**Background**

A hire firm supplies sea-defence and river contractors who place armour stone one boulder at a time. Buckets and thumbs drop stones or set them down badly. The firm wants a hydraulic orange-peel rock grapple with powered slewing for its 24 to 40 t excavators. It repairs attachments in its own yard, with a crane, welding sets and hand tools. It needs 40 a year.

**Goals**

- Lift a boulder of 8,000 kg.
- Grip uneven stones firmly and let sand and water run out.
- Open to at least 2.3 m between the points.
- Close fully in 6 s or less.
- Slew without end in both directions, one turn in 6 s or less.
- Keep its grip if a supply hose on the excavator fails.
- Let worn joints be renewed in the yard.

**Constraints**

- It hangs from the excavator's link, whose eye is bored 80 mm and is 248 mm wide; the link is 150 mm deep, and its upper joint swings at right angles to this eye. The grapple must hang freely, and lie on its side without straining the link.
- Grip oil: 300 bar, 350 at most, 150 L/min, through two G1 connections. Slewing oil: 150 bar, 20 L/min, through two G1/2 connections. There is no electric supply.
- Closed, at most 3.3 m high and 2.35 m across, to travel between a lorry's side boards.
- At most 3,500 kg ready for work.
- It must bear a sideways drag of 30 kN at the points.
- It works outdoors all year in salt water, sand and grit, with daily greasing by hand gun.
- Works cost: about 30,000 euros each.

**Design reasoning**

**What the boulder asks**

An 8,000 kg boulder weighs 78.5 kN and is about 1.8 m across. With the grapple's own 3 t, the suspension carries 11 t. Three cases govern: a boulder pinched by nearly open tines, a tine driven onto its stop at 350 bar, and the 30 kN drag at the points.

**1. Five tines, each with its own cylinder**

One central cylinder with links would move all tines together, so an uneven stone would meet only some of them. Five cylinders on common oil let each tine close until it touches. Four tines would leave wider gaps. A sixth, with its cylinder, adds about 320 kg before its share of the hub, which uses up most of the mass margin.

**2. Cylinders upright beside a tall column**

The barrels stand on the tines' shoulders and the rods point up, so the chromed rods are farthest from the stone. The pivots lie at 415 mm radius, the upper pins at 236 mm radius and 1,150 mm higher. This costs height, so the slewing motor stands beside the suspension and not beneath it. The total is 3,040 mm.

**3. A 100 mm bore, between weak and slow**

- At 300 bar: 7,854 mm² × 30 MPa = 235 kN.
- Closed, the lever is 312 mm: 73 kN m. Open, it is 200 mm: 47 kN m, of which about 42 are left after friction, or 32 kN at the tip.
- Five tips at a friction of 0.5 hold 5 × 32 × 0.5 = 80 kN, barely the boulder's weight. An 80 mm bore would hold under 60 kN.
- A 125 mm bore would need 7.2 s to close. This one needs 5 × 293 mm × 7,854 mm² / 2.5 L/s = 4.6 s.

The 55 mm rod buckles at about 645 kN, taken over the full 1,190 mm between pins, against a push of 275 kN at 350 bar. The tines stop on steel, with at least 8 mm of stroke left at each end of the cylinder.

**4. A basket that fits the lorry**

The tines measure 2.12 m across when closed and leave 1.6 m between their grip bars. Enclosing a 1.8 m boulder with 50 mm to spare would take about 2.4 m, over the limit. The largest stones are therefore pinched, not enclosed.

Each tine is a welded box: two 20 mm sides, a 20 mm inner plate and a 12 mm back, all of 450 HB wear steel. Six bars across the inner face grip the stone. The tip is sand-cast in 42CrMo4 and hardened to 32 HRC. Its tapering shape would waste much plate, and 200 a year do not pay for forging dies. The hardest bite is estimated at 175 MPa in the plates behind it, still to be tested.

**5. Pivots sized by the stop, not by the stone**

A tine closing on its stop block puts 634 kN on its pivot at 300 bar and 740 kN at 350. Half of that, 370 kN, acts 58 mm from the cheek's bearing: 21.5 kN m, or about 430 MPa in the 80 mm pin. A 70 mm pin would see about 640 MPa, close to yield. The pins are hardened 42CrMo4 and run in carburised 16MnCr5 bushes with grease spirals and wipers. Each pin is held by a collar and one cross bolt, so the yard can draw it.

**6. A hub and column of plain plate and tube**

The closing cylinders stretch the column with 5 × 235 kN × cos 24.4° = 1,070 kN when closed, and with 1,110 kN when open, where they stand steeper. The tube is 245 mm across with a 30 mm wall. Across its two hose slots 17,140 mm² remain: 65 MPa at 300 bar and 76 at 350, with the ribs left out. Five webs tie the cheeks to the column. A 55 mm plate under the hub takes the stone's knocks.

A cast hub would need a large pattern and heavy machining. At 40 a year, the cost aim decides for cut S355 plate, welded in a jig and bored afterwards.

**7. Slewing that yields before it breaks**

A crossed-roller ring, 480 mm over its teeth, joins head and column. The drag gives it 30 kN × 2.62 m = 79 kN m, against an estimated capacity of 120. The worst of its 20 outer M12 bolts sees about 42 kN, under its 60 kN preload.

Boulder and grapple have an inertia of about 4,000 kg m². Reaching 15 rpm in 4 s takes 1,600 N m, plus friction. A 200 cm³ motor gives 435 N m at 150 bar. Geared 94 : 17, that leaves 2,200 N m after losses. A worm drive would lock and take every knock in its teeth; here a relief block lets the head give way.

**8. A suspension for hanging and lying**

One 60 mm pin passes through two 35 mm lugs and a bush in the link. When the closed grapple lies on level ground, its head sinks about 19° below the horizontal, and an upright link needs 109° of swing. A pin 215 mm above the head plate would allow only 100° over the holding valve, and the link would be strained. The pin therefore sits 275 mm above the plate, and the link swings 115° each way.

It then meets posts 206 mm from the pin: 30 kN × 2.96 m / 0.206 m = 431 kN, or 108 MPa on two posts. Their sloped tops also push each post inward with 431 kN × sin 25° / 2 = 91 kN, about 50 MPa in its welds. The pin is estimated at about 330 MPa.

**9. Oil through a turning joint**

Grip oil passes a holding valve and a two-passage rotary union. Two 1 inch hoses run down inside the column, out through the slots and into two pipe rings on the hub. The outer ring closes the tines, the inner one opens them. Ten short hoses lead to the cylinders. There are no cables.

**Making**

- Plates: laser-, plasma- or flame-cut; the wear steel is welded with preheat.
- Hub and tines: welded first, then their pin holes are bored in line.
- Head plate: milled after its lugs are welded on, so that ring and motor seats are parallel.
- Pins, bushes, collars and the round cylinder parts: turned; running surfaces ground.
- Pipe rings: welded, flushed and tested at 525 bar on the bench.
- Bought: slewing ring, motor, relief block, union, holding valve, seals, hoses and screws.

**Assembly and service**

1. Weld the hub round the column. Lower the pipe rings over it before flange and ribs go on.
2. Paint the weldments; press in bushes and wipers.
3. Screw the slewing ring to the head, lower both onto the flange and bolt up from below.
4. Lower the union with its feed hoses and draw these out through the slots. Fit valve and motor.
5. Pin on the tines, then the cylinders. Fit the hoses, grease, bleed and load-test.

With the suspension pin drawn and the link and valve off, the union lifts out upward without parting the slewing ring. Each inner ring screw can be slewed over one hole in the flange for retightening.

**Check against the brief**

- 8,000 kg: not yet met. The steel is sized for it; the lift is to be tested. Above about 4.5 t (1.5 m) a stone is only pinched, and its shape and friction decide. A grip of 80 kN on 78.5 kN leaves too little against a drop: the tines must be longer, so that their tips close well under the widest part of such a stone. Their length and hold have to be worked out and tested; they cost height, press less at the tip for the same cylinder and load the slewing ring more.
- Uneven stones: separate cylinders let each tine close until it touches; how firmly they hold is to be tested.
- Drainage: met, by gaps of up to 0.78 m between the closed tines and a 20 mm drain in the hub.
- Opening: met, 2.59 m across the circle of the points and 2.47 m between the two farthest apart, against 2.3 m.
- Closing: met, 4.6 s of the 6 s allowed.
- Slewing: endless; 4 s a turn at full speed by calculation. With the largest boulder, one turn from rest takes about 6 s, or 8 s if it must also stop; to be tested. If the brief's 6 s include the stop, they are missed, and it would take a larger motor and more than 20 L/min; the buyer must be asked.
- Grip after a supply hose fails: the holding valve shuts the grip oil in. How long the pressure lasts against leakage in valve, union and cylinders is not shown; with so little grip to spare on the largest stone, it has to be measured. The valve does not cover the hoses on the grapple itself; a burst there releases the stone. Each cylinder therefore needs its own load-holding valve, mounted on its closing port with no hose between and relieving at 350 bar whatever the pressure in the pipe ring, at some cost and mass. Its pilot line from the opening port, and the way of its hose as the tine swings, have still to be worked out.
- Renewable joints: met, with drawn pins and pressed bushes; the yard needs a screw puller for the bushes.
- Link and oil connections: met, with a bush 80 mm across and 248 mm long, two G1 and two G1/2 inlets. At full swing the link clears the holding valve by 25 mm.
- Hanging freely: met. Lying on its side: met as drawn, closed and on level ground, and to be tested. An upright link needs 90° + 19° = 109° of swing and has 115°. The angle must be worked out again with the longer tines.
- Height and width: met as drawn, 3.04 m and 2.12 m, with 260 mm of height in hand; both must be checked again with the longer tines.
- Mass: the design figure is 2,700 kg without guards, hoses and oil. A tally of head, hub with column, tines and cylinders gives 200 + 1,210 + 1,330 + 285 = 3,025 kg, 12% more. Both are under 3,500 kg, but without the longer tines and the cylinders' own valves; the first one must be weighed ready for work.
- 30 kN drag: to be tested. The ring's bolts and the swing stops bear it by calculation; the ring's capacity awaits its supplier's figure. A single tine dragged sideways also puts 30 kN × 1.32 m / 0.14 m = 283 kN on each of its pivot bushes; the pin under this and the stop's load together has still to be worked out, and may have to be thicker. Against a drag along the suspension pin, the grapple relies on the link's upper joint to swing.
- Salt, sand and grit: paint, wipers and grease serve it; to be tested. The hand gun has 18 nipples to fill, and the link's own for the suspension pin. The cylinders stand exposed. Drilled plates and tabs are ready for guards, which are not yet designed: they must clear the hoses and the moving cylinders.
- Cost: not costed; before release it has to be added up from suppliers' prices and shop hours, against the 30,000 euros. Plate weldments, one sand casting per tine and bought hydraulics serve it.

I have not yet put the longer tines or the cylinders' own valves into the model that follows. Both hold up its release: without them a stone can fall.

design.py (build123d, millimetres) builds the pieces and their assembly, and ends with product, the parts list, where each made piece names the folder of its shop programs. Its other words: bodies: what moves as one, the first standing still; joins: how the copies of a body hold; joints: a tree, each at 0 in the pose drawn; stops: copies that meet at the end of a range; loops: pins that close a linkage; couples: gears, screws, belts and cables; cables: drawn only; order: each copy with the way it comes from, and how far; show: about six seconds of the product at work; stands: false if it is held, hung or bolted down; mounted: what a wall, door or bench holds; part_of: the larger machine; digs: goes into the ground; carries: the load of its use; yearly: how many are made in a year; spec: the ratings, loads, sizes and flows of such a product; drives: what moves each axis; tools: tool points with their payload. Part 1 of 3:

FILE: design.py
"""Five-tine hydraulic orange-peel rock grapple with a slewing head, closed."""
import math

from build123d import *


# ---- Axes: radius from the column, height above the floor
TINES = 5
TINE_PITCH = 360 / TINES
FIRST_TINE = -90
PIVOT_R, PIVOT_Z = 415, 1290
LEVER, LEVER_ANGLE = 320, 12  # from the tine's pivot to the cylinder's foot pin
EAR_R, EAR_Z = 236, 2440
HANGER_Z = 2960
OPENING = 58

# ---- Pins, bushes and collars
PIVOT_END_D, FOOT_PIN_D, EAR_PIN_D = 70, 60, 50
PIVOT_PIN_D = 80  # inside the fork, for the 740 kN of a tine that closes on its stop
PIVOT_COLLAR = (110, 38)  # outside, width
FOOT_COLLAR = (95, 35)
EAR_COLLAR = (85, 35)
COLLAR_GROOVE = 7  # at the foot of every collar and boss: its weld lies flush in it, 3 or more short of the bolt's seats
COLLAR_LAND = 12  # of the pivot's collar, bored in line with cheeks and boss, bears the pin
PIVOT_BUSH = (95, 50, 8)  # seat, length, width of its wiper
FOOT_BUSH = (72, 30, 5)
EAR_BUSH = (62, 30, 5)
BUSH_SHOULDER = 2.5  # in sleeves and eyes, for the bushes to be pressed against
SPIRAL_LEAD, SPIRAL_DEPTH, SPIRAL_FLOOR, SPIRAL_ANGLE = 15, 0.8, 1.5, 60  # the grease groove in the bore of every bush
PIN_PLAY = 0.2  # of which 0.06 goes when the bush is pressed in
BUSH_PRESS, WIPER_PRESS = 0.07, 0.2  # the bushes about H7/s6
COLLAR_PLAY = 0.5
PIN_HEAD_T, PIN_CROWN, PIN_PROUD, HANGER_PIN_PROUD = 12, 1.5, 3, 18  # at the tine's pivot, a boss on the cheek takes the head's place
PIN_HEAD_GAP = 2.5  # under the head of a cylinder's pin, so that its cross bolt also goes in where the welded fork comes out wide
CROSS_HOLE_D, CROSS_HOLE_EDGE, SEAT_D, SEAT_DEPTH = 13, 13, 24, 2  # for an M12 bolt, that far from the collar's free face
SHIM_T, END_FLOAT = 1.5, 2
LEAD_IN, CENTRE_DEPTH = 1, 5
WELD_FIT = 0.4  # play on the diameter of a turned piece that is welded into a cut hole

# ---- Tine, about its pivot. A course is a row of straights and of (radius, angle) bends, clockwise.
TINE_W, SIDE_T = 180, 20
BOX_W = TINE_W - 2 * SIDE_T
INNER_W, INNER_T = 230, 20
HEEL, HEEL_HEADING = (44, -122), -25
INNER_STEPS = [116, (450, 98), 25, (775, 33), 80]
SHOULDER_R, BACK_HEADING = 62, -61
OUTER_STEPS = [408, (620, 92), 25, (1150, 15)]
BACK_T, BACK_RECESS = 12, 12
BACK_LEAD, BACK_DIVE, BACK_RAMP, BACK_LEVEL = 60, (400, 35), 170, (200, 26)
BACK_TAIL = 57.5
END_DEPTH = 70
ROOT_R = 100  # 40 of side plate and doubler round the sleeve
NOTCH = (186, 57)
HUMP_FROM, HUMP_TO = 120, 172  # the face that meets the deck when the tine is open
DOUBLER_T, DOUBLER_TOP, DOUBLER_KNEE, DOUBLER_END = 12, (197, 48), (336, -197), 300
CLEVIS_T, CLEVIS_R, CLEVIS_TAIL, CLEVIS_NOSE = 30, 54, 9, 140
SLEEVE_D, SLEEVE_L, SLEEVE_BORE = 120, 206, PIVOT_BUSH[0] - 2 * BUSH_SHOULDER
SIDE_GROOVE, DOUBLER_GROOVE = 7, 8  # weld grooves round the sleeve: in both faces of a side plate, and in a doubler's outer face
SLEEVE_NIPPLE_ANGLE = 70
ROOT_PLATE_AT = 8
DIAPHRAGM_T, DIAPHRAGM_SNIPE = 10, 20
DIAPHRAGMS = {"upper": (440, 191), "lower": (870, 168)}  # along the inner face, depth
BAR_L, BAR_W, BAR_T = 200, 70, 20
BARS, FIRST_BAR, BAR_PITCH = 6, 264, 173
HEEL_BAR_W, HEEL_BAR_T = 65, 25
HEEL_BAR_BEVEL = 45  # its rear edge is undercut for the weld
TIP_RIB_T, TIP_RIB_H, TIP_RIB_FLAT, TIP_RIB_L, TIP_RIB_NOSE = 50, 42, 155, 235, 14
# along the tip, half width, half width of the ridge, underside, flank, ridge
TIP_ROOT = (0, 72, 8, -57, -18, 24)  # a cast bevel all round, through which the four plates and the rib are welded to their full depth
TIP_ROWS = [(18, 85, 29, -66, 3, 45), (60, 71, 27, -56, 2, 42), (150, 50, 22, -38, 1, 34), (290, 24, 14, -9, 6, 20)]
TIP_EDGE = 6

# ---- Hub and column
HUB_Z, BOTTOM_T, BOTTOM_R = 1117, 35, 435
DECK_Z, DECK_T, DECK_R = 1424, 25, 425
DECK_TOP = DECK_Z + DECK_T
# A tine on its stop puts 634 kN on its pin at 300 bar, 740 at 350: 230 and 265 MPa at the bore of a cheek with its boss, which bears 105 MPa at most.
CHEEK_Y, CHEEK_T, CHEEK_NOSE_R = SLEEVE_L / 2 + END_FLOAT, 35, 95
CHEEK_OUT = CHEEK_Y + CHEEK_T
GUARD_PLATE_T, GUARD_HOLE_D, GUARD_CORNER_R = 15, 11, 12
GUARD_CORNERS = [(142, 191), (166, 141), (85, 14)]  # about the pivot
GUARD_HOLES = [(78, 140), (131, 148)]
GUARD_RELIEF_R, GUARD_RELIEF_ANGLE = 66, 22
STOP_W, STOP_H, STOP_L, STOP_Z = 40, 50, 200, 1102
HUB_BAR_L, HUB_BAR_W, HUB_BAR_T, HUB_BAR_R = 380, 60, 30, 330
STRIKE_D, STRIKE_T = 520, 55  # the solid roof of the basket, against which the tines press the rock
COLUMN_D, COLUMN_WALL = 245, 30
COLUMN_Z = HUB_Z + BOTTOM_T
DECK_PLAY = 3  # on the diameter; the tube is rolled to 1 per cent
WEB_T, WEB_SNIPE = 30, 20  # webs tie each two cheeks to the column
HOSE_SLOT, HOSE_SLOT_Z, HOSE_SLOT_SLANT = (220, 52), 1900, 22  # the feed hoses leave the column between the ribs of the rear tines
FLANGE_D, FLANGE_T, FLANGE_Z = 490, 30, 2559
FLANGE_TOP = FLANGE_Z + FLANGE_T
FLANGE_GROOVE = (30, 3)  # width, depth: the heads of the inner ring's screws pass 4.5 above its floor
ACCESS_D, ACCESS_ANGLE = 28, 90  # through the flange: each screw of the inner ring is slewed over it to be tightened
DRAIN_D, DRAIN_AT = 20, (0, 70)  # rain leaves the column through bottom plate and strike plate
EYE_W = 76
FORK_Y = EYE_W / 2 + END_FLOAT
RIB_T, RIB_R, RIB_Z, RIB_SNIPE, RIB_BLEND = 25, 165, 1532, 38, 40
EAR_ROUND, EAR_SLOPE, EAR_UNDER, EAR_FILLET = 68, 33, 12, 40
ARM_L, ARM_W, ARM_T, ARM_OFFSET = 105, 75, 15, -12
TAB_H, TAB_T, TAB_Y, TAB_HOLE_D, TAB_HOLE_PITCH, TAB_CORNER_R = 30, 10, 118, 10, 38, 8

# ---- Pipe rings on the deck: the inner one opens the tines, the outer one closes them
RING_R = {"inner": 192, "outer": 255}
RING_FEED = {"inner": 3, "outer": 2}  # the tine behind which each ring is fed
PIPE_D, PIPE_WALL, PIPE_H = 35, 5, 36
PIPE_BEVEL = 4  # at both ends, for a weld through the whole wall
SOCKET_D, SOCKET_BODY_H, SOCKET_FLAT, SOCKET_NECK_D, SOCKET_H = 58, 64, 18, 35, 84
TEE_W, TEE_H = 50, 60
TEE_LIFT = 12  # clear of the weld between column and deck
OIL_WAY_D = 20
G12, G1 = (20.955, 1.814, 19), (33.249, 2.309, 30.75)  # ISO 228 ports: major diameter, pitch, tap drill
PORT_THREAD, STUB_L = {G12: 18, G1: 22}, {G12: 14, G1: 18}  # ISO 1179
# Compact spiral hose for 350 bar
HOSE_D, FEED_HOSE_D, HOSE_END_L, FEED_END_L, BANJO_H = 22, 36, 62, 90, 20
GLAND_HOSE_WAY = [((180, -135, 1960), (0.1, -0.1, 1)), ((465, -195, 2085), (1, 0.4, -0.3))]  # place and heading in the tine's frame
FOOT_HOSE_WAY = ((365, 120, 1830), (1, -0.1, 0))

# ---- Cylinder 100 / 55 x 310, along its axis from the foot pin
BORE, BARREL_D, ROD_D = 100, 125, 55
FOOT_EYE_R, FOOT_EYE_NECK, FOOT_NIPPLE_S = 52, 96, 15
FOOT_EYE_BEVEL = 12  # for its weld to the cap
CAP_S, CAP_T = 80, 25
CAP_SPIGOT, CAP_PLAY = 5, 0.3
NECK_S, NECK_D, NECK_L, NECK_TAIL = 646, 140, 100, 60  # the collar of the gland housing, and its length from there down to the seam
BARREL_S, HOUSING_S = CAP_S + CAP_T, NECK_S - NECK_TAIL
BARREL_L = HOUSING_S - BARREL_S
BARREL_SPIGOT, BARREL_PLAY, TAIL_BORE = (106, 8), 0.04, 102  # the spigot centres the housing on the bore
SEAM_BAND, SEAM_SKIM = 15, 0.3  # barrel and housing are skimmed clean on each side of their seam
WELD_LAND, WELD_FLARE = 1.5, 25  # both ends of the barrel: a V groove down to a land on the spigot, which backs the root
GLAND_SEAT_D, GLAND_THREAD, GLAND_THREAD_L, THREAD_RELIEF = 105, (112, 2), 26, 4
GLAND_L, GLAND_NOSE_D, GLAND_NOSE_L, GLAND_BORE = 95, 90, 39, 55.4
GLAND_FLANGE_T, GLAND_NOTCHES, GLAND_NOTCH_W, GLAND_NOTCH_DEPTH = 8, 4, 10, 6  # notched for a hook spanner
GLAND_S, HOUSING_L = NECK_S + NECK_L - GLAND_L, NECK_TAIL + NECK_L - GLAND_FLANGE_T
GLAND_GROOVES = {"guide": (10, 25, 58), "buffer": (48, 6.3, 70.5), "seal": (66, 9, 65)}  # from, width, diameter
GLAND_O_GROOVE, ROD_WIPER = (45, 5.9, 99.6), (69, 8)
PORT_D, PORT_L, PORT_SINK, PORT_WAY_D = 38, 30, 3.5, 15
FOOT_PORT_S, GLAND_PORT_S = 138, 678
ELBOW_D, ELBOW_OUT, ELBOW_UP = 42, 42, 40  # the foot port turns up along the barrel
ROD_EYE_R, ROD_EYE_NECK, ROD_EYE_DROP = 47.5, 66, 50
ROD_L, ROD_PILOT = 728, (16, 6)
ROD_GROOVE = [(9, 0), (13, 5), (ROD_D / 2, 11)]  # radius and width of the J groove in which the eye is welded on, down to the pilot
ROD_SPIGOT_D, ROD_THREAD, ROD_THREAD_L = 40, (36, 3), 44
PISTON_NUT = (55, 31, 7.3)  # ISO 10512: across flats, thread, crown
ROD_PLAY, GUIDE_PLAY = 0.05, 0.1  # the chrome takes up the rod's
PISTON_D, PISTON_L = 99.5, 70
PISTON_GROOVES = {"lower": (8, 15, 97), "seal": (32, 6.3, 84.5), "upper": (47, 15, 97)}
PISTON_O_GROOVE = (53, 6.8, 44.6)  # the oil presses from either side, so the O-ring lies between two back-up rings
BACK_UP_T = 1.4
STOP_TUBE_D, STOP_TUBE_BORE, STOP_TUBE_L, STOP_TUBE_FLOOR = 70, 56, 117, 10
LIP_SQUEEZE, CAP_SQUEEZE = 0.9, 1.3  # how far the seals stand out of their grooves before rod or barrel presses them
NIPPLE_THREAD, NIPPLE_STUB, NIPPLE_POCKET = (8, 1), 5.5, (15, 6)  # DIN 71412

# ---- Head
# The toothed outer ring turns with the column; the inner ring hangs under the lugs. Its 74 crossed rollers bear a tilting moment of 120 kN m (ISO 76).
SLEW_ID, SLEW_H, SLEW_RING_H, SLEW_RACE_D, SLEW_GAP = 306, 56, 44.5, 384, 0.2
SLEW_INNER_PCD, SLEW_INNER_SCREWS, SLEW_OUTER_PCD = 336, 32, 428
OUTER_BOLT_ANGLES = (0, 27, 34, 41)  # from each tine: one in its fork, and three that keep 22 from the ribs and leave a straight way past the ear's collar
RING_HOLE_D, RING_GRIP = 13.5, 60  # all the ring's M12 screws stretch over 5 d, and are tightened to 60 kN
RING_WASHER = (13, 24, 2.5)  # ISO 7089
SPOT_D, SPOT_DEPTH = 25, 2  # under the flange, for the bolts' sleeves, which press on it with 200 MPa
RING_SLEEVE = (*RING_WASHER[:2], RING_GRIP - FLANGE_T + SPOT_DEPTH, 0.3)  # bore, outside, length, chamfer
DOWEL_D, DOWEL_L, DOWEL_ANGLE = 10, 30, {"inner": 45, "outer": 0}
DOWEL_SEAT_D, DOWEL_DEPTH = 9.98, 16  # both holes are blind, so that no dowel can drop out
DOWEL_SLOT_L = 12  # each slewing ring is located by a round hole, and clocked by a radial slot for its second dowel
MODULE, RING_TEETH, PINION_TEETH, BACKLASH = 5, 94, 17, 0.3
SLEW_OD = MODULE * (RING_TEETH + 2)
MOTOR_Y = MODULE * (RING_TEETH + PINION_TEETH) / 2  # the motor stands behind the rear lug, out of the link's way
HEAD_Z, HEAD_T = FLANGE_TOP + SLEW_H, 40
HEAD_TOP = HEAD_Z + HEAD_T
DRUM_D, DRUM_T, DRUM_H = 502, 5, 92
HEAD_D = DRUM_D - 2 * DRUM_T - WELD_FIT  # the drum is drawn round this milled rim as its seam is welded, and stands 6 clear of the ring's teeth
LOBE_R = 92  # at the back, head plate and drum run out round the motor and its pinion
FLOOR_GAP, FLOOR_FROM = 3, 185  # a floor shuts the drum under the pinion: its gap to the flange, and where its horns end
MOTOR_GUARD_T, MOTOR_GUARD_LEG = 6, 90
DRUM_HOLE_D, GREASE_WAY_D = 16, 5
GREASE_WAYS = [(0, 184), (180, 184), (270, 235)]  # a nipple's angle, and the radius of its outlet: two to the race, one onto the teeth
BLANK_R, BLANK_ANGLES, BLANK_SPACER = 227, (-21, -159), (17, 27, 22)  # bolts on spacers blank two tapped holes
LUG_W, LUG_T, LUG_GAP, LUG_SHOULDER, LUG_ROUND = 360, 35, 250, 104, 80
GUSSET_T, GUSSET_X, GUSSET_H, GUSSET_D, GUSSET_TOE, GUSSET_TOP = 30, 98, 125, 54, 32, 10
SWING, LINK_T = 115, 150  # lying closed on level ground takes 109; at 115 the link clears the holding valve by 25 and the union by 50
SWING_STOP_W, SWING_STOP_T = 50, 40
SWING_STOP_X = (LUG_W - SWING_STOP_W) / 2
HANGER_BUSH_D, HANGER_BUSH_L = 80, LUG_GAP - END_FLOAT  # pressed into the carrier's link
HANGER_GROOVE = (HANGER_BUSH_L / 2 - 4, 8, 77)  # takes grease from the link's nipple
MOTOR_D, MOTOR_FLANGE, MOTOR_FLANGE_T, MOTOR_HOLES = 104, 130, 18, 104
MOTOR_L = 188
MOTOR_PILOT, MOTOR_SHOULDER, SHAFT_D, SHAFT_L = (100, 12), (40, 5), 32, 53
MOTOR_SEAT_W, MOTOR_SEAT_R, MOTOR_SEAT_DEPTH = MOTOR_FLANGE + 4, 15, 1  # milled after welding, parallel to the slewing ring's seat
MOTOR_Z = HEAD_TOP - MOTOR_SEAT_DEPTH
KEY_W, KEY_H, KEY_L, KEYWAY_SHAFT, KEYWAY_HUB = 10, 8, 45, 5, 3.3  # DIN 6885
PINION_FACE, PINION_L, PINION_HUB_D, PINION_POCKET = 38, 70, 62, (44, 16)
PINION_Z = MOTOR_Z - MOTOR_PILOT[1] - MOTOR_SHOULDER[1] - PINION_L
END_WASHER = (42, 9, 5)
RELIEF, RELIEF_Z, RELIEF_SCREWS, RELIEF_PORT_PITCH = (70, 40, 80), 135, 56, 48
# The rotary union stands on the head plate and shuts the gear room. With the valve off, it lifts out between the lugs with both feed hoses.
UNION_W, UNION_H, UNION_FLANGE, UNION_HOLES = 118, 110, (180, 20), (80, 148)
UNION_PILOT, UNION_PLAY, UNION_O_GROOVE = (114, 25), 0.1, (-16, 4, 109.2)
SPINDLE_D, SPINDLE_FOOT_D, SPINDLE_FOOT_L, SPINDLE_AF, SPINDLE_L, SPINDLE_PORT_X = 75, 112, 66, 80, 136, 32
DRIVE_WINDOW = (118, SPINDLE_AF + 1, 12)  # in the column's flange: it turns the spindle by its flats, and lets it float
VALVE, VALVE_Z, VALVE_HOLES, VALVE_INLET_Y = (100, 150, 70), 55, (72, 90), 40  # flanged to the union
VALVE_WAY_D, VALVE_WAY_PITCH = 24, 40

UP = (Align.CENTER, Align.CENTER, Align.MIN)
DOWN = (Align.CENTER, Align.CENTER, Align.MAX)


# ---- Geometry that follows from the sizes
def ray(length, angle):
    return Vector(length * math.cos(math.radians(angle)), length * math.sin(math.radians(angle)))


def walk(at, heading, steps):
    """The place and heading at the start of a course and after each of its steps."""
    stations = [(Vector(at), heading)]
    for step in steps:
        at, heading = stations[-1]
        if isinstance(step, tuple):
            radius, angle = step
            stations.append((at + ray(radius, heading - 90) + ray(radius, heading - angle + 90), heading - angle))
        else:
            stations.append((at + ray(step, heading), heading))
    return stations


def step_length(step):
    return step[0] * math.radians(step[1]) if isinstance(step, tuple) else step


def first_part(steps, length):
    """The steps that make up the first stretch of a course."""
    part = []
    for step in steps:
        if length <= step_length(step):
            return part + [(step[0], math.degrees(length / step[0])) if isinstance(step, tuple) else length]
        part.append(step)
        length -= step_length(step)
    return part


def draw_course(at, heading, steps, offset=0.0):
    """Draws a course, set off to its outer side, and gives its two ends."""
    points = [p + ray(offset, h + 90) for p, h in walk(at, heading, steps)]
    for a, b, step in zip(points, points[1:], steps):
        RadiusArc(a, b, step[0] + offset) if isinstance(step, tuple) else Line(a, b)
    return points[0], points[-1]


def tangent(centre, radius, point, side):
    """Where a line from a point touches a circle; side 1 lies anticlockwise of the point."""
    reach = Vector(point) - Vector(centre)
    return Vector(centre) + ray(radius, math.degrees(math.atan2(reach.Y, reach.X) + side * math.acos(radius / reach.length)))


def on_inner_face(length):
    return walk(HEEL, HEEL_HEADING, first_part(INNER_STEPS, length))[-1]


def cylinder_length(opening):
    return (Vector(EAR_R - PIVOT_R, EAR_Z - PIVOT_Z) - ray(LEVER, LEVER_ANGLE + opening)).length


def ring_side(ring):
    return 2 * RING_R[ring] * math.sin(math.radians(TINE_PITCH / 2))


def ring_apothem(ring):
    return RING_R[ring] * math.cos(math.radians(TINE_PITCH / 2))


def pipe_length(ring, half=False):
    between = ring_side(ring) - 2 * SOCKET_FLAT
    return math.floor(10 * ((between - TEE_W) / 2 if half else between)) / 10


def azimuth(tine):
    return FIRST_TINE + tine * TINE_PITCH


FOOT = ray(LEVER, LEVER_ANGLE)
CLOSED_L = cylinder_length(0)
CYLINDER_TILT = math.degrees(math.asin((PIVOT_R + FOOT.X - EAR_R) / CLOSED_L))
SHOULDER = FOOT + ray(SHOULDER_R, BACK_HEADING + 90)
INNER_L = sum(map(step_length, INNER_STEPS))
TINE_END, END_HEADING = on_inner_face(INNER_L)
DIVE_START = SHOULDER + ray(OUTER_STEPS[0] - BACK_LEAD, BACK_HEADING) - ray(BACK_RECESS, BACK_HEADING + 90)
LEVEL_START = walk(DIVE_START, BACK_HEADING, [(BACK_DIVE[0], -BACK_DIVE[1]), -BACK_RAMP, (BACK_LEVEL[0], -BACK_LEVEL[1])])[-1][0]
BACK_START = Vector(math.ceil(math.sqrt((SLEEVE_D / 2) ** 2 - (LEVEL_START.Y - BACK_T) ** 2)), LEVEL_START.Y)
BACK_STEPS = [LEVEL_START.X - BACK_START.X, BACK_LEVEL, BACK_RAMP, BACK_DIVE, BACK_LEAD,
              *[(s[0] - BACK_RECESS, s[1]) if isinstance(s, tuple) else s for s in OUTER_STEPS[1:]], BACK_TAIL]
HUMP = [Vector(DECK_R - PIVOT_R, rise).rotate(Axis.Z, -OPENING) for rise in (HUMP_FROM, HUMP_TO)]
HEEL_BAR_AT = (BOTTOM_R + STOP_W - PIVOT_R - HEEL[0]) / math.cos(math.radians(HEEL_HEADING))
ROOT_PLATE_FOOT = on_inner_face(ROOT_PLATE_AT)[0] + ray(INNER_T + BACK_T / 2, HEEL_HEADING + 90)
ROOT_PLATE_L = math.floor(ROOT_PLATE_FOOT.length - SLEEVE_D / 2)
RIB_IN = math.ceil(10 * math.sqrt((COLUMN_D / 2) ** 2 - FORK_Y ** 2)) / 10
CHEEK_IN = math.ceil(CHEEK_OUT / math.tan(math.radians(TINE_PITCH / 2)))
WEB_L = math.floor(10 * ((CHEEK_IN - ray(WEB_T / 2, TINE_PITCH / 2).Y) / ray(1, TINE_PITCH / 2).X - COLUMN_D / 2)) / 10
ROD_S = CLOSED_L - ROD_EYE_DROP - ROD_L
PISTON_S = ROD_S + ROD_THREAD_L
LUG_OUT = LUG_GAP / 2 + LUG_T
MOTOR_AT = Vector(0, MOTOR_Y)
LOBE_ANGLE = math.degrees(math.acos((HEAD_D / 2 - LOBE_R) / MOTOR_Y))  # half the lobe's arc
FLANK_L = MOTOR_Y * math.sin(math.radians(LOBE_ANGLE))  # the straights between the lobe and the round of the head
DRUM_IN, DRUM_OUT = WELD_FIT / 2, WELD_FIT / 2 + DRUM_T  # off the head plate's rim
MOTOR_GUARD_H = HEAD_T + MOTOR_L
MOTOR_GUARD_START = MOTOR_AT + ray(LOBE_R + DRUM_OUT, 90 + LOBE_ANGLE) - ray(MOTOR_GUARD_LEG, LOBE_ANGLE)
MOTOR_GUARD_STEPS = [MOTOR_GUARD_LEG, (LOBE_R + DRUM_OUT, 2 * LOBE_ANGLE), MOTOR_GUARD_LEG]
# name: diameter, collar, half the width over the fork, length beyond the collar
PINS = {"pivot": (PIVOT_PIN_D, PIVOT_COLLAR, CHEEK_OUT, PIN_PROUD), "foot": (FOOT_PIN_D, FOOT_COLLAR, TINE_W / 2, PIN_PROUD),
        "ear": (EAR_PIN_D, EAR_COLLAR, FORK_Y + RIB_T, PIN_PROUD), "hanger": (FOOT_PIN_D, FOOT_COLLAR, LUG_OUT, HANGER_PIN_PROUD)}
PIN_ENDS = {"pivot": PIVOT_END_D, "foot": FOOT_PIN_D, "ear": EAR_PIN_D, "hanger": FOOT_PIN_D}  # diameter in the collar
BUSHES = {"pivot": PIVOT_BUSH, "foot": FOOT_BUSH, "ear": EAR_BUSH}


def circle_of(diameter, count, start=0.0):
    return [ray(diameter / 2, start + k * 360 / count) for k in range(count)]


def corners(length, width):
    return [Vector(x * length / 2, y * width / 2) for x in (-1, 1) for y in (-1, 1)]


INNER_SCREWS = circle_of(SLEW_INNER_PCD, SLEW_INNER_SCREWS, 180 / SLEW_INNER_SCREWS)
OUTER_BOLTS = [ray(SLEW_OUTER_PCD / 2, azimuth(i) + angle) for i in range(TINES) for angle in OUTER_BOLT_ANGLES]
ACCESS_AT = ray(SLEW_INNER_PCD / 2, ACCESS_ANGLE)
OUTER_DOWELS = circle_of(SLEW_OUTER_PCD, 2, DOWEL_ANGLE["outer"])
INNER_DOWELS = circle_of(SLEW_INNER_PCD, 2, DOWEL_ANGLE["inner"])
UNION_SCREWS = corners(*UNION_HOLES)
MOTOR_SCREWS = [MOTOR_AT + at for at in corners(MOTOR_HOLES, MOTOR_HOLES)]
BLANK_SCREWS = [ray(BLANK_R, a) for a in BLANK_ANGLES]
VALVE_SCREWS = corners(*VALVE_HOLES)
NIPPLE_ANGLES = [angle for angle, _ in GREASE_WAYS]


def drill(at, along, diameter, depth, tap=None, flat=False):
    """A drilled hole in the piece being built; tap is (thread diameter, length)."""
    point = 0 if flat else diameter / 2 / math.tan(math.radians(59))
    mouth = [(tap[0] / 2, 0), (tap[0] / 2, tap[1]), (diameter / 2, tap[1])] if tap else [(diameter / 2, 0)]
    outline = [(0, 0), *mouth, (diameter / 2, depth), (0, depth + point)]
    cutter = Solid.revolve(Face(Wire.make_polygon([(r, 0, z) for r, z in outline])), 360, Axis.Z)
    add(Plane(at, z_dir=along).location * cutter, mode=Mode.SUBTRACT)


def section(points):
    """The half section (radius, z) of a round piece, ready to revolve about Z."""
    with BuildSketch(Plane.XZ) as half:
        with BuildLine():
            Polyline(points, close=True)
        make_face()
    return half.sketch


def ring_section(inside, outside, length, c=LEAD_IN):
    a, b = inside / 2, outside / 2
    return [(a + c, 0), (b - c, 0), (b, c), (b, length - c), (b - c, length), (a + c, length), (a, length - c), (a, c)]


def cut_groove(groove, from_diameter):
    start, width, diameter = groove
    revolve(section([(diameter / 2, start), (from_diameter / 2, start), (from_diameter / 2, start + width), (diameter / 2, start + width)]),
            Axis.Z, mode=Mode.SUBTRACT)


def cut_pin_hole(at, diameter, thickness, below=LEAD_IN, above=LEAD_IN):
    """Through a plate, with a lead-in or a weld groove in its faces."""
    r = diameter / 2
    outline = section([(0, 0), *[(r + below, 0)] * bool(below), (r, below), (r, thickness - above), (r + above, thickness), (0, thickness)])
    add(Pos(at) * Solid.revolve(outline.face(), 360, Axis.Z), mode=Mode.SUBTRACT)


def cut_centre_hole(z, inward):  # for the tailstock
    revolve(section([(0, z), (CENTRE_DEPTH * math.tan(math.radians(30)), z), (0, z + inward * CENTRE_DEPTH)]), Axis.Z, mode=Mode.SUBTRACT)


# ---- Tine
def draw_root():
    """From the notch behind the shoulder over the hump and round the pivot to the heel."""
    heel = Vector(HEEL) + ray(INNER_T, HEEL_HEADING + 90)
    top, bottom = tangent((0, 0), ROOT_R, HUMP[0], 1), tangent((0, 0), ROOT_R, heel, -1)
    Polyline(NOTCH, HUMP[1], HUMP[0], top)
    ThreePointArc(top, (-ROOT_R, 0), bottom)
    Line(bottom, heel)


def make_side_plate():
    with BuildPart() as plate:
        with BuildSketch():
            with BuildLine():
                draw_root()
                _, inner_end = draw_course(HEEL, HEEL_HEADING, INNER_STEPS, INNER_T)
                _, outer_end = draw_course(SHOULDER, BACK_HEADING, OUTER_STEPS)
                Polyline(outer_end, TINE_END + ray(END_DEPTH, END_HEADING + 90), inner_end)
                crest = tangent(FOOT, SHOULDER_R, NOTCH, -1)
                Line(NOTCH, crest)
                RadiusArc(crest, SHOULDER, SHOULDER_R)
            make_face()
        extrude(amount=SIDE_T)
        cut_pin_hole((0, 0), SLEEVE_D + WELD_FIT, SIDE_T, SIDE_GROOVE, SIDE_GROOVE)
        cut_pin_hole(FOOT, FOOT_PIN_D, SIDE_T)
    return plate.part


def make_doubler():
    with BuildPart() as plate:
        with BuildSketch():
            with BuildLine():
                draw_root()
                _, end = draw_course(HEEL, HEEL_HEADING, first_part(INNER_STEPS, DOUBLER_END), INNER_T)
                Polyline(end, DOUBLER_KNEE, DOUBLER_TOP, NOTCH)
            make_face()
        extrude(amount=DOUBLER_T)
        cut_pin_hole((0, 0), SLEEVE_D + WELD_FIT, DOUBLER_T, 0, DOUBLER_GROOVE)
    return plate.part


def make_mirrored_doubler():
    with BuildPart() as plate:
        mirror(make_doubler(), about=Plane.XY)
    return plate.part


def make_clevis_plate():
    ramp_end, ramp_heading = walk(BACK_START, 0, BACK_STEPS[:3])[-1]
    with BuildPart() as plate:
        with BuildSketch():
            with BuildLine():
                nose, tail = draw_course(ramp_end - ray(CLEVIS_NOSE, ramp_heading), ramp_heading,
                                         [CLEVIS_NOSE, (BACK_DIVE[0], BACK_DIVE[1] - CLEVIS_TAIL)])
                shoulder = FOOT + ray(CLEVIS_R, BACK_HEADING + 90)
                edge = ray(1, BACK_HEADING)
                brow = nose + ray(CLEVIS_T, ramp_heading + 90)
                crest = tangent(FOOT, CLEVIS_R, brow, -1)
                Polyline(tail, shoulder + edge * (tail - shoulder).dot(edge), shoulder)
                RadiusArc(crest, shoulder, CLEVIS_R)
                Polyline(crest, brow, nose)
            make_face()
        extrude(amount=CLEVIS_T)
        cut_pin_hole(FOOT, FOOT_PIN_D, CLEVIS_T)
    return plate.part


def make_inner_plate():
    taper = INNER_STEPS[-1]
    with BuildPart() as plate:
        with BuildSketch():
            with BuildLine():
                face = draw_course(HEEL, HEEL_HEADING, INNER_STEPS)
                back = draw_course(HEEL, HEEL_HEADING, INNER_STEPS, INNER_T)
                Line(face[0], back[0])
                Line(face[1], back[1])
            make_face()
        extrude(amount=INNER_W / 2, both=True)
        with BuildSketch(Plane(TINE_END, x_dir=ray(1, END_HEADING), z_dir=ray(1, END_HEADING + 90))):
            Polygon((-taper, INNER_W / 2), (0, TINE_W / 2), (0, INNER_W / 2), align=None)
            mirror(about=Plane.XZ)
        extrude(amount=2 * INNER_T, both=True, mode=Mode.SUBTRACT)
    return plate.part


def make_back_plate():
    with BuildPart() as plate:
        with BuildSketch():
            with BuildLine():
                face = draw_course(BACK_START, 0, BACK_STEPS)
                back = draw_course(BACK_START, 0, BACK_STEPS, -BACK_T)
                Line(face[0], back[0])
                Line(face[1], back[1])
            make_face()
        extrude(amount=BOX_W / 2, both=True)
    return plate.part


def make_flat(length, width, thickness):
    with BuildPart() as flat:
        with BuildSketch():
            Rectangle(length, width)
        extrude(amount=thickness)
    return flat.part


def make_root_plate():
    return make_flat(ROOT_PLATE_L, BOX_W, BACK_T)


def make_diaphragm(which):
    with BuildPart() as plate:
        with BuildSketch() as outline:
            Rectangle(DIAPHRAGMS[which][1], BOX_W)
            chamfer(outline.vertices(), DIAPHRAGM_SNIPE)
        extrude(amount=DIAPHRAGM_T)
    return plate.part


def make_upper_diaphragm():
    return make_diaphragm("upper")


def make_lower_diaphragm():
    return make_diaphragm("lower")


def make_grip_bar():
    return make_flat(BAR_W, BAR_L, BAR_T)


def make_heel_bar():
    """Its mitred end stands upright against the stop block when the tine is closed."""
    lean, undercut = [HEEL_BAR_T * math.tan(math.radians(angle)) for angle in (-HEEL_HEADING, HEEL_BAR_BEVEL)]
    with BuildPart() as bar:
        with BuildSketch(Plane.XZ):
            Polygon((0, 0), (HEEL_BAR_W - undercut, 0), (HEEL_BAR_W, HEEL_BAR_T), (lean, HEEL_BAR_T), align=None)
        extrude(amount=BAR_L / 2, both=True)
    return bar.part


def make_tip_rib():
    straight, (radius, _) = INNER_STEPS[-1], INNER_STEPS[-2]
    nose, heading = on_inner_face(INNER_L - TIP_RIB_L)
    crest = TINE_END + ray(TIP_RIB_H, END_HEADING - 90)
    with BuildPart() as rib:
        with BuildSketch():
            with BuildLine():
                draw_course(nose, heading, [(radius, math.degrees((TIP_RIB_L - straight) / radius)), straight])
                Polyline(TINE_END, crest, crest - ray(TIP_RIB_FLAT, END_HEADING), nose + ray(TIP_RIB_NOSE, heading - 90), nose)
            make_face()
        extrude(amount=TIP_RIB_T)
    return rib.part


def tip_section(x, half, ridge, under, flank, top):
    with BuildSketch(Plane.YZ.offset(x)) as row:
        Polygon((-half, under), (half, under), (half, flank), (ridge, top), (-ridge, top), (-half, flank), align=None)
        fillet(row.vertices(), TIP_EDGE)
    return row.sketch


def make_tip():
    with BuildPart() as tip:
        loft([tip_section(*row) for row in TIP_ROWS])
        loft([tip_section(*TIP_ROOT), tip_section(*TIP_ROWS[0])])
    return tip.part


# a bush seat with a shoulder at each end, and a grease room between them
SLEEVE_SEAT_R, SLEEVE_SEAT_L = PIVOT_BUSH[0] / 2, PIVOT_BUSH[1] + PIVOT_BUSH[2]
SLEEVE_SECTION = [*ring_section(PIVOT_BUSH[0], SLEEVE_D, SLEEVE_L)[:-1], (SLEEVE_SEAT_R, SLEEVE_L - SLEEVE_SEAT_L), (SLEEVE_BORE / 2, SLEEVE_L - SLEEVE_SEAT_L),
                  (SLEEVE_BORE / 2, SLEEVE_SEAT_L), (SLEEVE_SEAT_R, SLEEVE_SEAT_L), (SLEEVE_SEAT_R, LEAD_IN)]


def make_sleeve():
    with BuildPart() as sleeve:
        revolve(section(SLEEVE_SECTION), Axis.Z)
        cut_nipple_seat((SLEEVE_D / 2, 0, SLEEVE_L / 2), SLEEVE_D / 2 - PIVOT_PIN_D / 2)
    return sleeve.part


def cut_nipple_seat(at, through):
    drill(at, (-1, 0, 0), *NIPPLE_POCKET, flat=True)
    drill(at, (-1, 0, 0), NIPPLE_THREAD[0], through, flat=True)


# ---- Pins and what goes with them
def pin_length(kind):
    _, (_, collar_w), half_fork, proud = PINS[kind]
    return 2 * half_fork + collar_w + proud


def cross_hole_at(kind):
    _, (_, collar_w), half_fork, _ = PINS[kind]
    return 2 * half_fork + collar_w - CROSS_HOLE_EDGE


def pin_section(kind):
    """From the fork's face. The cylinder's pins have heads; the pivot pin bears in a boss instead, and the hanger pin is plain and goes in from the front."""
    r, head, length = (PINS[kind][0] - PIN_PLAY) / 2, PINS[kind][1][0] / 2, pin_length(kind)
    end, land, face = (PIN_ENDS[kind] - PIN_PLAY) / 2, 2 * PINS[kind][2] + COLLAR_LAND, -PIN_HEAD_T
    crown = [(0, face - PIN_CROWN), (PIN_ENDS[kind] / 2 - PIN_CROWN, face - PIN_CROWN), (PIN_ENDS[kind] / 2, face)]
    headed = [*crown, (head - 2, face), (head, face + 2), (head, -PIN_HEAD_GAP), (r, -PIN_HEAD_GAP)]
    stepped = [*crown, (r - LEAD_IN, face), (r, face + LEAD_IN), (r, land - 2), (r - 1.2, land - 0.5), (end, land - 0.5)]
    plain = [(0, face), (r - 2, face), (r, face + 3)]
    return [*{"pivot": stepped, "hanger": plain}.get(kind, headed), (end, length - 3), (end - 2, length), (0, length)]


def make_pin(kind):
    with BuildPart() as pin:
        revolve(section(pin_section(kind)), Axis.Z)
        cut_centre_hole(pin_length(kind), -1)
        with Locations(Plane.YZ.shift_origin((0, 0, cross_hole_at(kind)))):
            Hole(CROSS_HOLE_D / 2)
    return pin.part


def make_pivot_pin():
    return make_pin("pivot")


def make_foot_pin():
    return make_pin("foot")


def make_ear_pin():
    return make_pin("ear")


def make_hanger_pin():
    return make_pin("hanger")


def boss_section(bore, outside, width):
    """A ring that is welded on at z = 0, in a groove."""
    r, b, c = bore / 2, outside / 2, LEAD_IN
    return [(r + c, 0), (b - COLLAR_GROOVE, 0), (b, COLLAR_GROOVE), (b, width - c), (b - c, width), (r + c, width), (r, width - c), (r, c)]


def collar_section(kind):
    pin, bore = PINS[kind][0], PIN_ENDS[kind] + COLLAR_PLAY
    ring = boss_section(bore, *PINS[kind][1])
    return ring if pin < bore else [(pin / 2 + LEAD_IN, 0), *ring[1:-1], (bore / 2, COLLAR_LAND), (pin / 2, COLLAR_LAND), (pin / 2, LEAD_IN)]


def make_collar(kind):
    outside, width = PINS[kind][1]
    with BuildPart() as collar:
        revolve(section(collar_section(kind)), Axis.Z)
        with Locations(Plane.YZ.shift_origin((0, 0, width - CROSS_HOLE_EDGE))):
            Hole(CROSS_HOLE_D / 2)
        for side in (-1, 1):
            drill((side * outside / 2, 0, width - CROSS_HOLE_EDGE), (-side, 0, 0), SEAT_D, SEAT_DEPTH, flat=True)
    return collar.part


PIVOT_BOSS = (PIVOT_PIN_D, PIVOT_COLLAR[0], PIN_HEAD_T)


def make_pivot_boss():
    with BuildPart() as boss:
        revolve(section(boss_section(*PIVOT_BOSS)), Axis.Z)
    return boss.part


def make_pivot_collar():
    return make_collar("pivot")


def make_foot_collar():
    return make_collar("foot")


def make_ear_collar():
    return make_collar("ear")


def cut_grease_spiral(bore, length):
    """A right-hand groove from end to end, which takes the grease across the loaded side. It passes +x at half length."""
    turns = math.ceil(length / 2 / SPIRAL_LEAD + 0.2)
    start, floor, air = length / 2 - turns * SPIRAL_LEAD, bore / 2 + SPIRAL_DEPTH, bore / 2 - LEAD_IN
    mouth = SPIRAL_FLOOR / 2 + (floor - air) * math.tan(math.radians(SPIRAL_ANGLE / 2))
    outline = section([(air, -mouth), (floor, -SPIRAL_FLOOR / 2), (floor, SPIRAL_FLOOR / 2), (air, mouth)])
    turn = Solid.sweep(outline.face(), Edge.make_helix(SPIRAL_LEAD, SPIRAL_LEAD, bore / 2), is_frenet=True)
    for k in range(2 * turns):
        add(Pos(0, 0, start + k * SPIRAL_LEAD) * turn, mode=Mode.SUBTRACT, clean=False)


def bush_section(kind):
    seat, length, _ = BUSHES[kind]
    return ring_section(PINS[kind][0], seat + BUSH_PRESS, length)


def make_bush(kind):
    with BuildPart() as bush:
        revolve(section(bush_section(kind)), Axis.Z)
        cut_grease_spiral(PINS[kind][0], BUSHES[kind][1])
    return bush.part


def make_pivot_bush():
    return make_bush("pivot")


def make_foot_bush():
    return make_bush("foot")


def make_ear_bush():
    return make_bush("ear")


# a seat for a wiper at each end
HANGER_SEAT_R, HANGER_SEAT_L = FOOT_BUSH[0] / 2, FOOT_BUSH[2]
HANGER_SECTION = [*ring_section(FOOT_BUSH[0], HANGER_BUSH_D, HANGER_BUSH_L, 0.5)[:-1], (HANGER_SEAT_R, HANGER_BUSH_L - HANGER_SEAT_L),
                  (FOOT_PIN_D / 2 + LEAD_IN, HANGER_BUSH_L - HANGER_SEAT_L), (FOOT_PIN_D / 2, HANGER_BUSH_L - HANGER_SEAT_L - LEAD_IN),
                  (FOOT_PIN_D / 2, HANGER_SEAT_L + LEAD_IN), (FOOT_PIN_D / 2 + LEAD_IN, HANGER_SEAT_L), (HANGER_SEAT_R, HANGER_SEAT_L), (HANGER_SEAT_R, 0.5)]


def make_hanger_bush():
    with BuildPart() as bush:
        revolve(section(HANGER_SECTION), Axis.Z)
        cut_groove(HANGER_GROOVE, HANGER_BUSH_D)
        cut_grease_spiral(FOOT_PIN_D, HANGER_BUSH_L)
        drill((HANGER_BUSH_D / 2, 0, HANGER_BUSH_L / 2), (-1, 0, 0), GREASE_WAY_D, HANGER_BUSH_D / 2)
    return bush.part


def make_ring(inside, outside, length):
    with BuildPart() as ring:
        with BuildSketch():
            Circle(outside / 2)
            Circle(inside / 2, mode=Mode.SUBTRACT)
        extrude(amount=length)
    return ring.part


def make_shim(kind):
    return make_ring(PINS[kind][0] + COLLAR_PLAY, PINS[kind][1][0], SHIM_T)


def make_pivot_shim():
    return make_shim("pivot")


def make_foot_shim():
    return make_shim("foot")


def make_ear_shim():
    return make_shim("ear")


# ---- Hub and column
def hub_outline(radius):
    return [Vector(radius, y).rotate(Axis.Z, azimuth(i)) for i in range(TINES) for y in (-CHEEK_OUT, CHEEK_OUT)]


def make_bottom_plate():
    with BuildPart() as plate:
        with BuildSketch():
            Polygon(*hub_outline(BOTTOM_R), align=None)
        extrude(amount=BOTTOM_T)
        with Locations(DRAIN_AT):
            Hole(DRAIN_D / 2)
    return plate.part


def make_deck():
    with BuildPart() as plate:
        with BuildSketch():
            Polygon(*hub_outline(DECK_R), align=None)
            Circle((COLUMN_D + DECK_PLAY) / 2, mode=Mode.SUBTRACT)
        extrude(amount=DECK_T)
    return plate.part


def make_cheek():
    """About the tine's pivot."""
    inner, low, high = CHEEK_IN - PIVOT_R, COLUMN_Z - PIVOT_Z, DECK_Z - PIVOT_Z
    toe, brow = (BOTTOM_R - PIVOT_R, low), (DECK_R - PIVOT_R, high)
    with BuildPart() as plate:
        with BuildSketch():
            with BuildLine():
                chin, crest = tangent((0, 0), CHEEK_NOSE_R, toe, 1), tangent((0, 0), CHEEK_NOSE_R, brow, -1)
                Polyline(crest, brow, (inner, high), (inner, low), toe, chin)
                RadiusArc(crest, chin, CHEEK_NOSE_R)
            make_face()
        extrude(amount=CHEEK_T)
        cut_pin_hole((0, 0), PIVOT_PIN_D, CHEEK_T)
    return plate.part


def make_guard_plate():
    """About the tine's pivot; a cylinder guard can be screwed to it."""
    x = DECK_R - PIVOT_R
    relief = (x, math.sqrt(GUARD_RELIEF_R ** 2 - x ** 2)), ray(GUARD_RELIEF_R, GUARD_RELIEF_ANGLE)
    with BuildPart() as plate:
        with BuildSketch() as outline:
            with BuildLine():
                Polyline(relief[0], (x, DECK_TOP - PIVOT_Z), *GUARD_CORNERS, relief[1])
                RadiusArc(*relief, GUARD_RELIEF_R)
            make_face()
            fillet(outline.vertices().sort_by(Axis.X)[-3:], GUARD_CORNER_R)
        extrude(amount=GUARD_PLATE_T)
        with Locations(GUARD_HOLES):
            Hole(GUARD_HOLE_D / 2)
    return plate.part


def make_stop_block():
    return make_flat(STOP_W, STOP_L, STOP_H)


def make_hub_bar():
    return make_flat(HUB_BAR_W, HUB_BAR_L, HUB_BAR_T)


def make_hub_web():  # sniped to clear the column's welds
    with BuildPart() as web:
        with BuildSketch() as outline:
            Rectangle(WEB_L, DECK_Z - COLUMN_Z, align=(Align.MIN, Align.MIN))
            chamfer(outline.vertices().group_by(Axis.X)[0], WEB_SNIPE)
        extrude(amount=WEB_T)
    return web.part


def make_strike_plate():
    with BuildPart() as plate:
        Cylinder(STRIKE_D / 2, STRIKE_T, align=UP)
        with Locations(DRAIN_AT):
            Hole(DRAIN_D / 2)
    return plate.part


def make_column():
    with BuildPart() as tube:
        add(make_ring(COLUMN_D - 2 * COLUMN_WALL, COLUMN_D, FLANGE_Z - COLUMN_Z))
        for tine in RING_FEED.values():
            with BuildSketch(Plane((0, 0, HOSE_SLOT_Z - COLUMN_Z), x_dir=(0, 0, 1), z_dir=ray(1, azimuth(tine)))):
                SlotOverall(*HOSE_SLOT)
            extrude(amount=COLUMN_D, mode=Mode.SUBTRACT)
    return tube.part

def make_rib():
    """About the cylinder's upper pin."""
    inner, outer, low, high = RIB_IN - EAR_R, RIB_R - EAR_R, RIB_Z - EAR_Z, FLANGE_Z - EAR_Z
    crest, chin = ray(EAR_ROUND, 90 - EAR_SLOPE), ray(EAR_ROUND, EAR_UNDER - 90)
    top = (crest.X - (high - crest.Y) / math.tan(math.radians(EAR_SLOPE)), high)
    throat = Vector(outer, chin.Y - (chin.X - outer) * math.tan(math.radians(EAR_UNDER)))
    with BuildPart() as rib:
        with BuildSketch() as outline:
            with BuildLine():
                Polyline(crest, top, (inner, high), (inner, low), (outer - RIB_SNIPE, low), (outer, low + RIB_SNIPE), throat, chin)
                ThreePointArc(chin, (EAR_ROUND, 0), crest)
            make_face()
            fillet(outline.vertices().sort_by_distance(throat)[0], EAR_FILLET)
            fillet(outline.vertices().sort_by_distance((outer, low + RIB_SNIPE, 0))[0], RIB_BLEND)
        extrude(amount=RIB_T)
        cut_pin_hole((0, 0), EAR_PIN_D, RIB_T)
    return rib.part


def make_guard_arm():
    return make_flat(ARM_W, ARM_L, ARM_T)


def make_guard_tab():
    with BuildPart() as tab:
        with BuildSketch() as outline:
            Rectangle(ARM_W, TAB_H, align=(Align.CENTER, Align.MIN))
            fillet(outline.vertices().group_by(Axis.Y)[-1], TAB_CORNER_R)
            with Locations((0, TAB_H / 2)), GridLocations(TAB_HOLE_PITCH, 0, 2, 1):
                Circle(TAB_HOLE_D / 2, mode=Mode.SUBTRACT)
        extrude(amount=TAB_T)
    return tab.part


def make_flange():
    with BuildPart() as flange:
        with BuildSketch():
            Circle(FLANGE_D / 2)
            RectangleRounded(*DRIVE_WINDOW, mode=Mode.SUBTRACT)
        extrude(amount=FLANGE_T)
        cut_groove((FLANGE_T - FLANGE_GROOVE[1], FLANGE_GROOVE[1], SLEW_INNER_PCD - FLANGE_GROOVE[0]), SLEW_INNER_PCD + FLANGE_GROOVE[0])
        with Locations(OUTER_BOLTS):
            Hole(RING_HOLE_D / 2)
            Cylinder(SPOT_D / 2, SPOT_DEPTH, align=UP, mode=Mode.SUBTRACT)
        with Locations(ACCESS_AT):
            Hole(ACCESS_D / 2)
        for at in OUTER_DOWELS:
            drill(at + Vector(0, 0, FLANGE_T), (0, 0, -1), DOWEL_SEAT_D, DOWEL_DEPTH)
    return flange.part


# ---- Pipe rings
SOCKET_FACES = [180 - (180 - TINE_PITCH) / 2, 180 + (180 - TINE_PITCH) / 2]
SOCKET_SECTION = [(0, 0), (SOCKET_D / 2, 0), (SOCKET_D / 2, SOCKET_BODY_H - 2), (SOCKET_D / 2 - 2, SOCKET_BODY_H), (SOCKET_NECK_D / 2, SOCKET_BODY_H),
                  (SOCKET_NECK_D / 2, SOCKET_H - LEAD_IN), (SOCKET_NECK_D / 2 - LEAD_IN, SOCKET_H), (0, SOCKET_H)]
SOCKET_DEPTH = SOCKET_H - PIPE_H + OIL_WAY_D / 2


def make_socket():
    """Its two flats are open above and below, and leave a land of 5 round each pipe."""
    with BuildPart() as socket:
        revolve(section(SOCKET_SECTION), Axis.Z)
        drill((0, 0, SOCKET_H), (0, 0, -1), G12[2], SOCKET_DEPTH, (G12[0], PORT_THREAD[G12]))
        for angle in SOCKET_FACES:
            with Locations(Location(ray(SOCKET_FLAT, angle), angle)):
                Box(SOCKET_D, SOCKET_D, SOCKET_H, align=(Align.MIN, Align.CENTER, Align.MIN), mode=Mode.SUBTRACT)
            drill(ray(SOCKET_FLAT, angle) + Vector(0, 0, PIPE_H), -ray(1, angle), OIL_WAY_D, SOCKET_FLAT - 2)
    return socket.part


PIPE_BORE, TEE_WAY_H = PIPE_D - 2 * PIPE_WALL, PIPE_H - TEE_LIFT


def make_tee():
    with BuildPart() as tee:
        Box(TEE_W, TEE_W, TEE_H, align=UP)
        drill((0, 0, TEE_H), (0, 0, -1), G1[2], TEE_H - TEE_WAY_H, (G1[0], PORT_THREAD[G1]), flat=True)
        with Locations(Plane.XZ.shift_origin((0, 0, TEE_WAY_H))):
            Hole(PIPE_BORE / 2)
    return tee.part


def pipe_section(ring, half=False):
    length, bore, r = pipe_length(ring, half), PIPE_BORE / 2, PIPE_D / 2
    return [(bore, 0), (r - PIPE_BEVEL, 0), (r, PIPE_BEVEL), (r, length - PIPE_BEVEL), (r - PIPE_BEVEL, length), (bore, length)]


def make_pipe(ring, half=False):
    with BuildPart() as pipe:
        revolve(section(pipe_section(ring, half)), Axis.Z)
    return pipe.part


def make_inner_pipe():
    return make_pipe("inner")


def make_outer_pipe():
    return make_pipe("outer")


def make_inner_stub():
    return make_pipe("inner", True)


def make_outer_stub():
    return make_pipe("outer", True)


# ---- Cylinder. The eyes are drawn about their pins, the cylinder's axis along y.
def make_eye(radius, neck, reach, bush, bevel=0):
    """A bush and its wiper are pressed in from each side, against a shoulder."""
    seat, length, wiper = bush
    corner = Vector(neck / 2, reach - bevel)
    touch = tangent((0, 0), radius, corner, -1 if reach > 0 else 1)
    flank = [touch, corner, *([Vector(neck / 2 - bevel, reach)] if bevel else [])]
    r, face, floor = seat / 2, EYE_W / 2, EYE_W / 2 - length - wiper
    bore = [(0, face), (r + LEAD_IN, face), (r, face - LEAD_IN), (r, floor), (r - BUSH_SHOULDER, floor)]
    with BuildPart() as eye:
        with BuildSketch():
            with BuildLine():
                Polyline(*flank, *[(-p.X, p.Y) for p in flank[::-1]])
                ThreePointArc((-touch.X, touch.Y), (0, -math.copysign(radius, reach)), touch)
            make_face()
        extrude(amount=EYE_W / 2, both=True)
        revolve(section([*bore, *[(x, -z) for x, z in bore[::-1]]]), Axis.Z, mode=Mode.SUBTRACT)
    return eye.part


def make_foot_eye():
    with BuildPart() as eye:
        add(make_eye(FOOT_EYE_R, FOOT_EYE_NECK, CAP_S, FOOT_BUSH, FOOT_EYE_BEVEL))
        cut_nipple_seat((FOOT_EYE_R, FOOT_NIPPLE_S, 0), FOOT_EYE_R)
    return eye.part


def make_rod_eye():
    with BuildPart() as eye:
        add(make_eye(ROD_EYE_R, ROD_EYE_NECK, -ROD_EYE_DROP, EAR_BUSH))
        cut_nipple_seat((ROD_EYE_R, 0, 0), ROD_EYE_R)
        drill((0, -ROD_EYE_DROP, 0), (0, 1, 0), ROD_PILOT[0], ROD_PILOT[1] + 1, flat=True)
    return eye.part


def weld_bevel(spigot_d):
    """One side of a V groove in the barrel's wall: the radius of its root, and its width at the outside."""
    root = spigot_d / 2 + WELD_LAND
    return root, round((BARREL_D / 2 - root) * math.tan(math.radians(WELD_FLARE)), 1)


(CAP_ROOT, CAP_BEVEL), (NECK_ROOT, NECK_BEVEL) = weld_bevel(BORE), weld_bevel(BARREL_SPIGOT[0])
CAP_SPIGOT_R, BARREL_SPIGOT_R = (BORE - CAP_PLAY) / 2, (BARREL_SPIGOT[0] - BARREL_PLAY) / 2
CAP_SECTION = [(0, 0), (BARREL_D / 2 - 2, 0), (BARREL_D / 2, 2), (BARREL_D / 2, CAP_T - CAP_BEVEL), (CAP_ROOT, CAP_T), (CAP_SPIGOT_R, CAP_T),
               (CAP_SPIGOT_R, CAP_T + CAP_SPIGOT - LEAD_IN), (CAP_SPIGOT_R - LEAD_IN, CAP_T + CAP_SPIGOT), (0, CAP_T + CAP_SPIGOT)]


def make_cap():
    with BuildPart() as cap:
        revolve(section(CAP_SECTION), Axis.Z)
    return cap.part


def cut_port_seat(diameter, z):
    drill((diameter / 2, 0, z), (-1, 0, 0), PORT_D + 0.5, PORT_SINK, flat=True)
    drill((diameter / 2, 0, z), (-1, 0, 0), PORT_WAY_D, diameter / 4, flat=True)


SEAL_LEAD_IN = (1.5, 4)  # radial, axial
BARREL_END = BARREL_L + BARREL_SPIGOT[1]
SEAM_SIDE = [(NECK_ROOT, 0), (BARREL_D / 2 - SEAM_SKIM, NECK_BEVEL), (BARREL_D / 2 - SEAM_SKIM, SEAM_BAND), (BARREL_D / 2, SEAM_BAND + SEAM_SKIM)]
BARREL_SECTION = [(BORE / 2 + 0.5, 0), (CAP_ROOT, 0), (BARREL_D / 2, CAP_BEVEL), *[(r, BARREL_L - z) for r, z in SEAM_SIDE[::-1]],
                  (BARREL_SPIGOT_R, BARREL_L), (BARREL_SPIGOT_R, BARREL_END - 0.5), (BARREL_SPIGOT_R - 0.5, BARREL_END),
                  (BORE / 2 + SEAL_LEAD_IN[0], BARREL_END), (BORE / 2, BARREL_END - SEAL_LEAD_IN[1]), (BORE / 2, 0.5)]


def make_barrel():
    with BuildPart() as barrel:
        revolve(section(BARREL_SECTION), Axis.Z)
        cut_port_seat(BARREL_D, FOOT_PORT_S - BARREL_S)
    return barrel.part


GLAND_SHOULDER, NECK_SOCKET = HOUSING_L - GLAND_THREAD_L - 3, BARREL_SPIGOT[1] + 0.5
NECK_SECTION = [(BARREL_SPIGOT[0] / 2 + 0.5, 0), *SEAM_SIDE, (BARREL_D / 2, NECK_TAIL - 3), (NECK_D / 2, NECK_TAIL + 2),
                (NECK_D / 2, HOUSING_L - LEAD_IN), (NECK_D / 2 - LEAD_IN, HOUSING_L),
                (GLAND_THREAD[0] / 2 + LEAD_IN, HOUSING_L), (GLAND_THREAD[0] / 2, HOUSING_L - LEAD_IN), (GLAND_THREAD[0] / 2, GLAND_SHOULDER),
                (GLAND_SEAT_D / 2 + LEAD_IN, GLAND_SHOULDER), (GLAND_SEAT_D / 2, GLAND_SHOULDER - 3), (GLAND_SEAT_D / 2, NECK_TAIL + SEAL_LEAD_IN[1]),
                (TAIL_BORE / 2, NECK_TAIL), (TAIL_BORE / 2, NECK_SOCKET), (BARREL_SPIGOT[0] / 2, NECK_SOCKET), (BARREL_SPIGOT[0] / 2, 0.5)]
NECK_RELIEF = (GLAND_SHOULDER, THREAD_RELIEF, GLAND_THREAD[0] + 1)


def make_gland_housing():
    with BuildPart() as housing:
        revolve(section(NECK_SECTION), Axis.Z)
        cut_groove(NECK_RELIEF, GLAND_THREAD[0] - 1)
        cut_port_seat(NECK_D, GLAND_PORT_S - HOUSING_S)
    return housing.part


PORT_SECTION = [(0, 0), (PORT_D / 2, 0), (PORT_D / 2, PORT_L - 2), (PORT_D / 2 - 2, PORT_L), (0, PORT_L)]


def make_port():
    with BuildPart() as port:
        revolve(section(PORT_SECTION), Axis.Z)
        Hole(G12[0] / 2)  # G1/2
    return port.part


GLAND_LAND, GLAND_FLANGE_Z = GLAND_SEAT_D / 2 - 0.05, GLAND_L - GLAND_FLANGE_T
GLAND_THREAD_Z = GLAND_FLANGE_Z - GLAND_THREAD_L
GLAND_SECTION = [(GLAND_BORE / 2 + LEAD_IN, 0), (GLAND_NOSE_D / 2 - LEAD_IN, 0), (GLAND_NOSE_D / 2, LEAD_IN), (GLAND_NOSE_D / 2, GLAND_NOSE_L),
                 (GLAND_LAND - LEAD_IN, GLAND_NOSE_L), (GLAND_LAND, GLAND_NOSE_L + 3), (GLAND_LAND, GLAND_THREAD_Z),
                 (GLAND_THREAD[0] / 2 - 1.5, GLAND_THREAD_Z), (GLAND_THREAD[0] / 2, GLAND_THREAD_Z + 1.5), (GLAND_THREAD[0] / 2, GLAND_FLANGE_Z),
                 (NECK_D / 2 - LEAD_IN, GLAND_FLANGE_Z), (NECK_D / 2, GLAND_FLANGE_Z + LEAD_IN), (NECK_D / 2, GLAND_L - 2), (NECK_D / 2 - 2, GLAND_L),
                 (ROD_WIPER[0] / 2 + 0.5, GLAND_L), (ROD_WIPER[0] / 2, GLAND_L - 0.5), (ROD_WIPER[0] / 2, GLAND_L - ROD_WIPER[1]),
                 (GLAND_BORE / 2, GLAND_L - ROD_WIPER[1]), (GLAND_BORE / 2, LEAD_IN)]
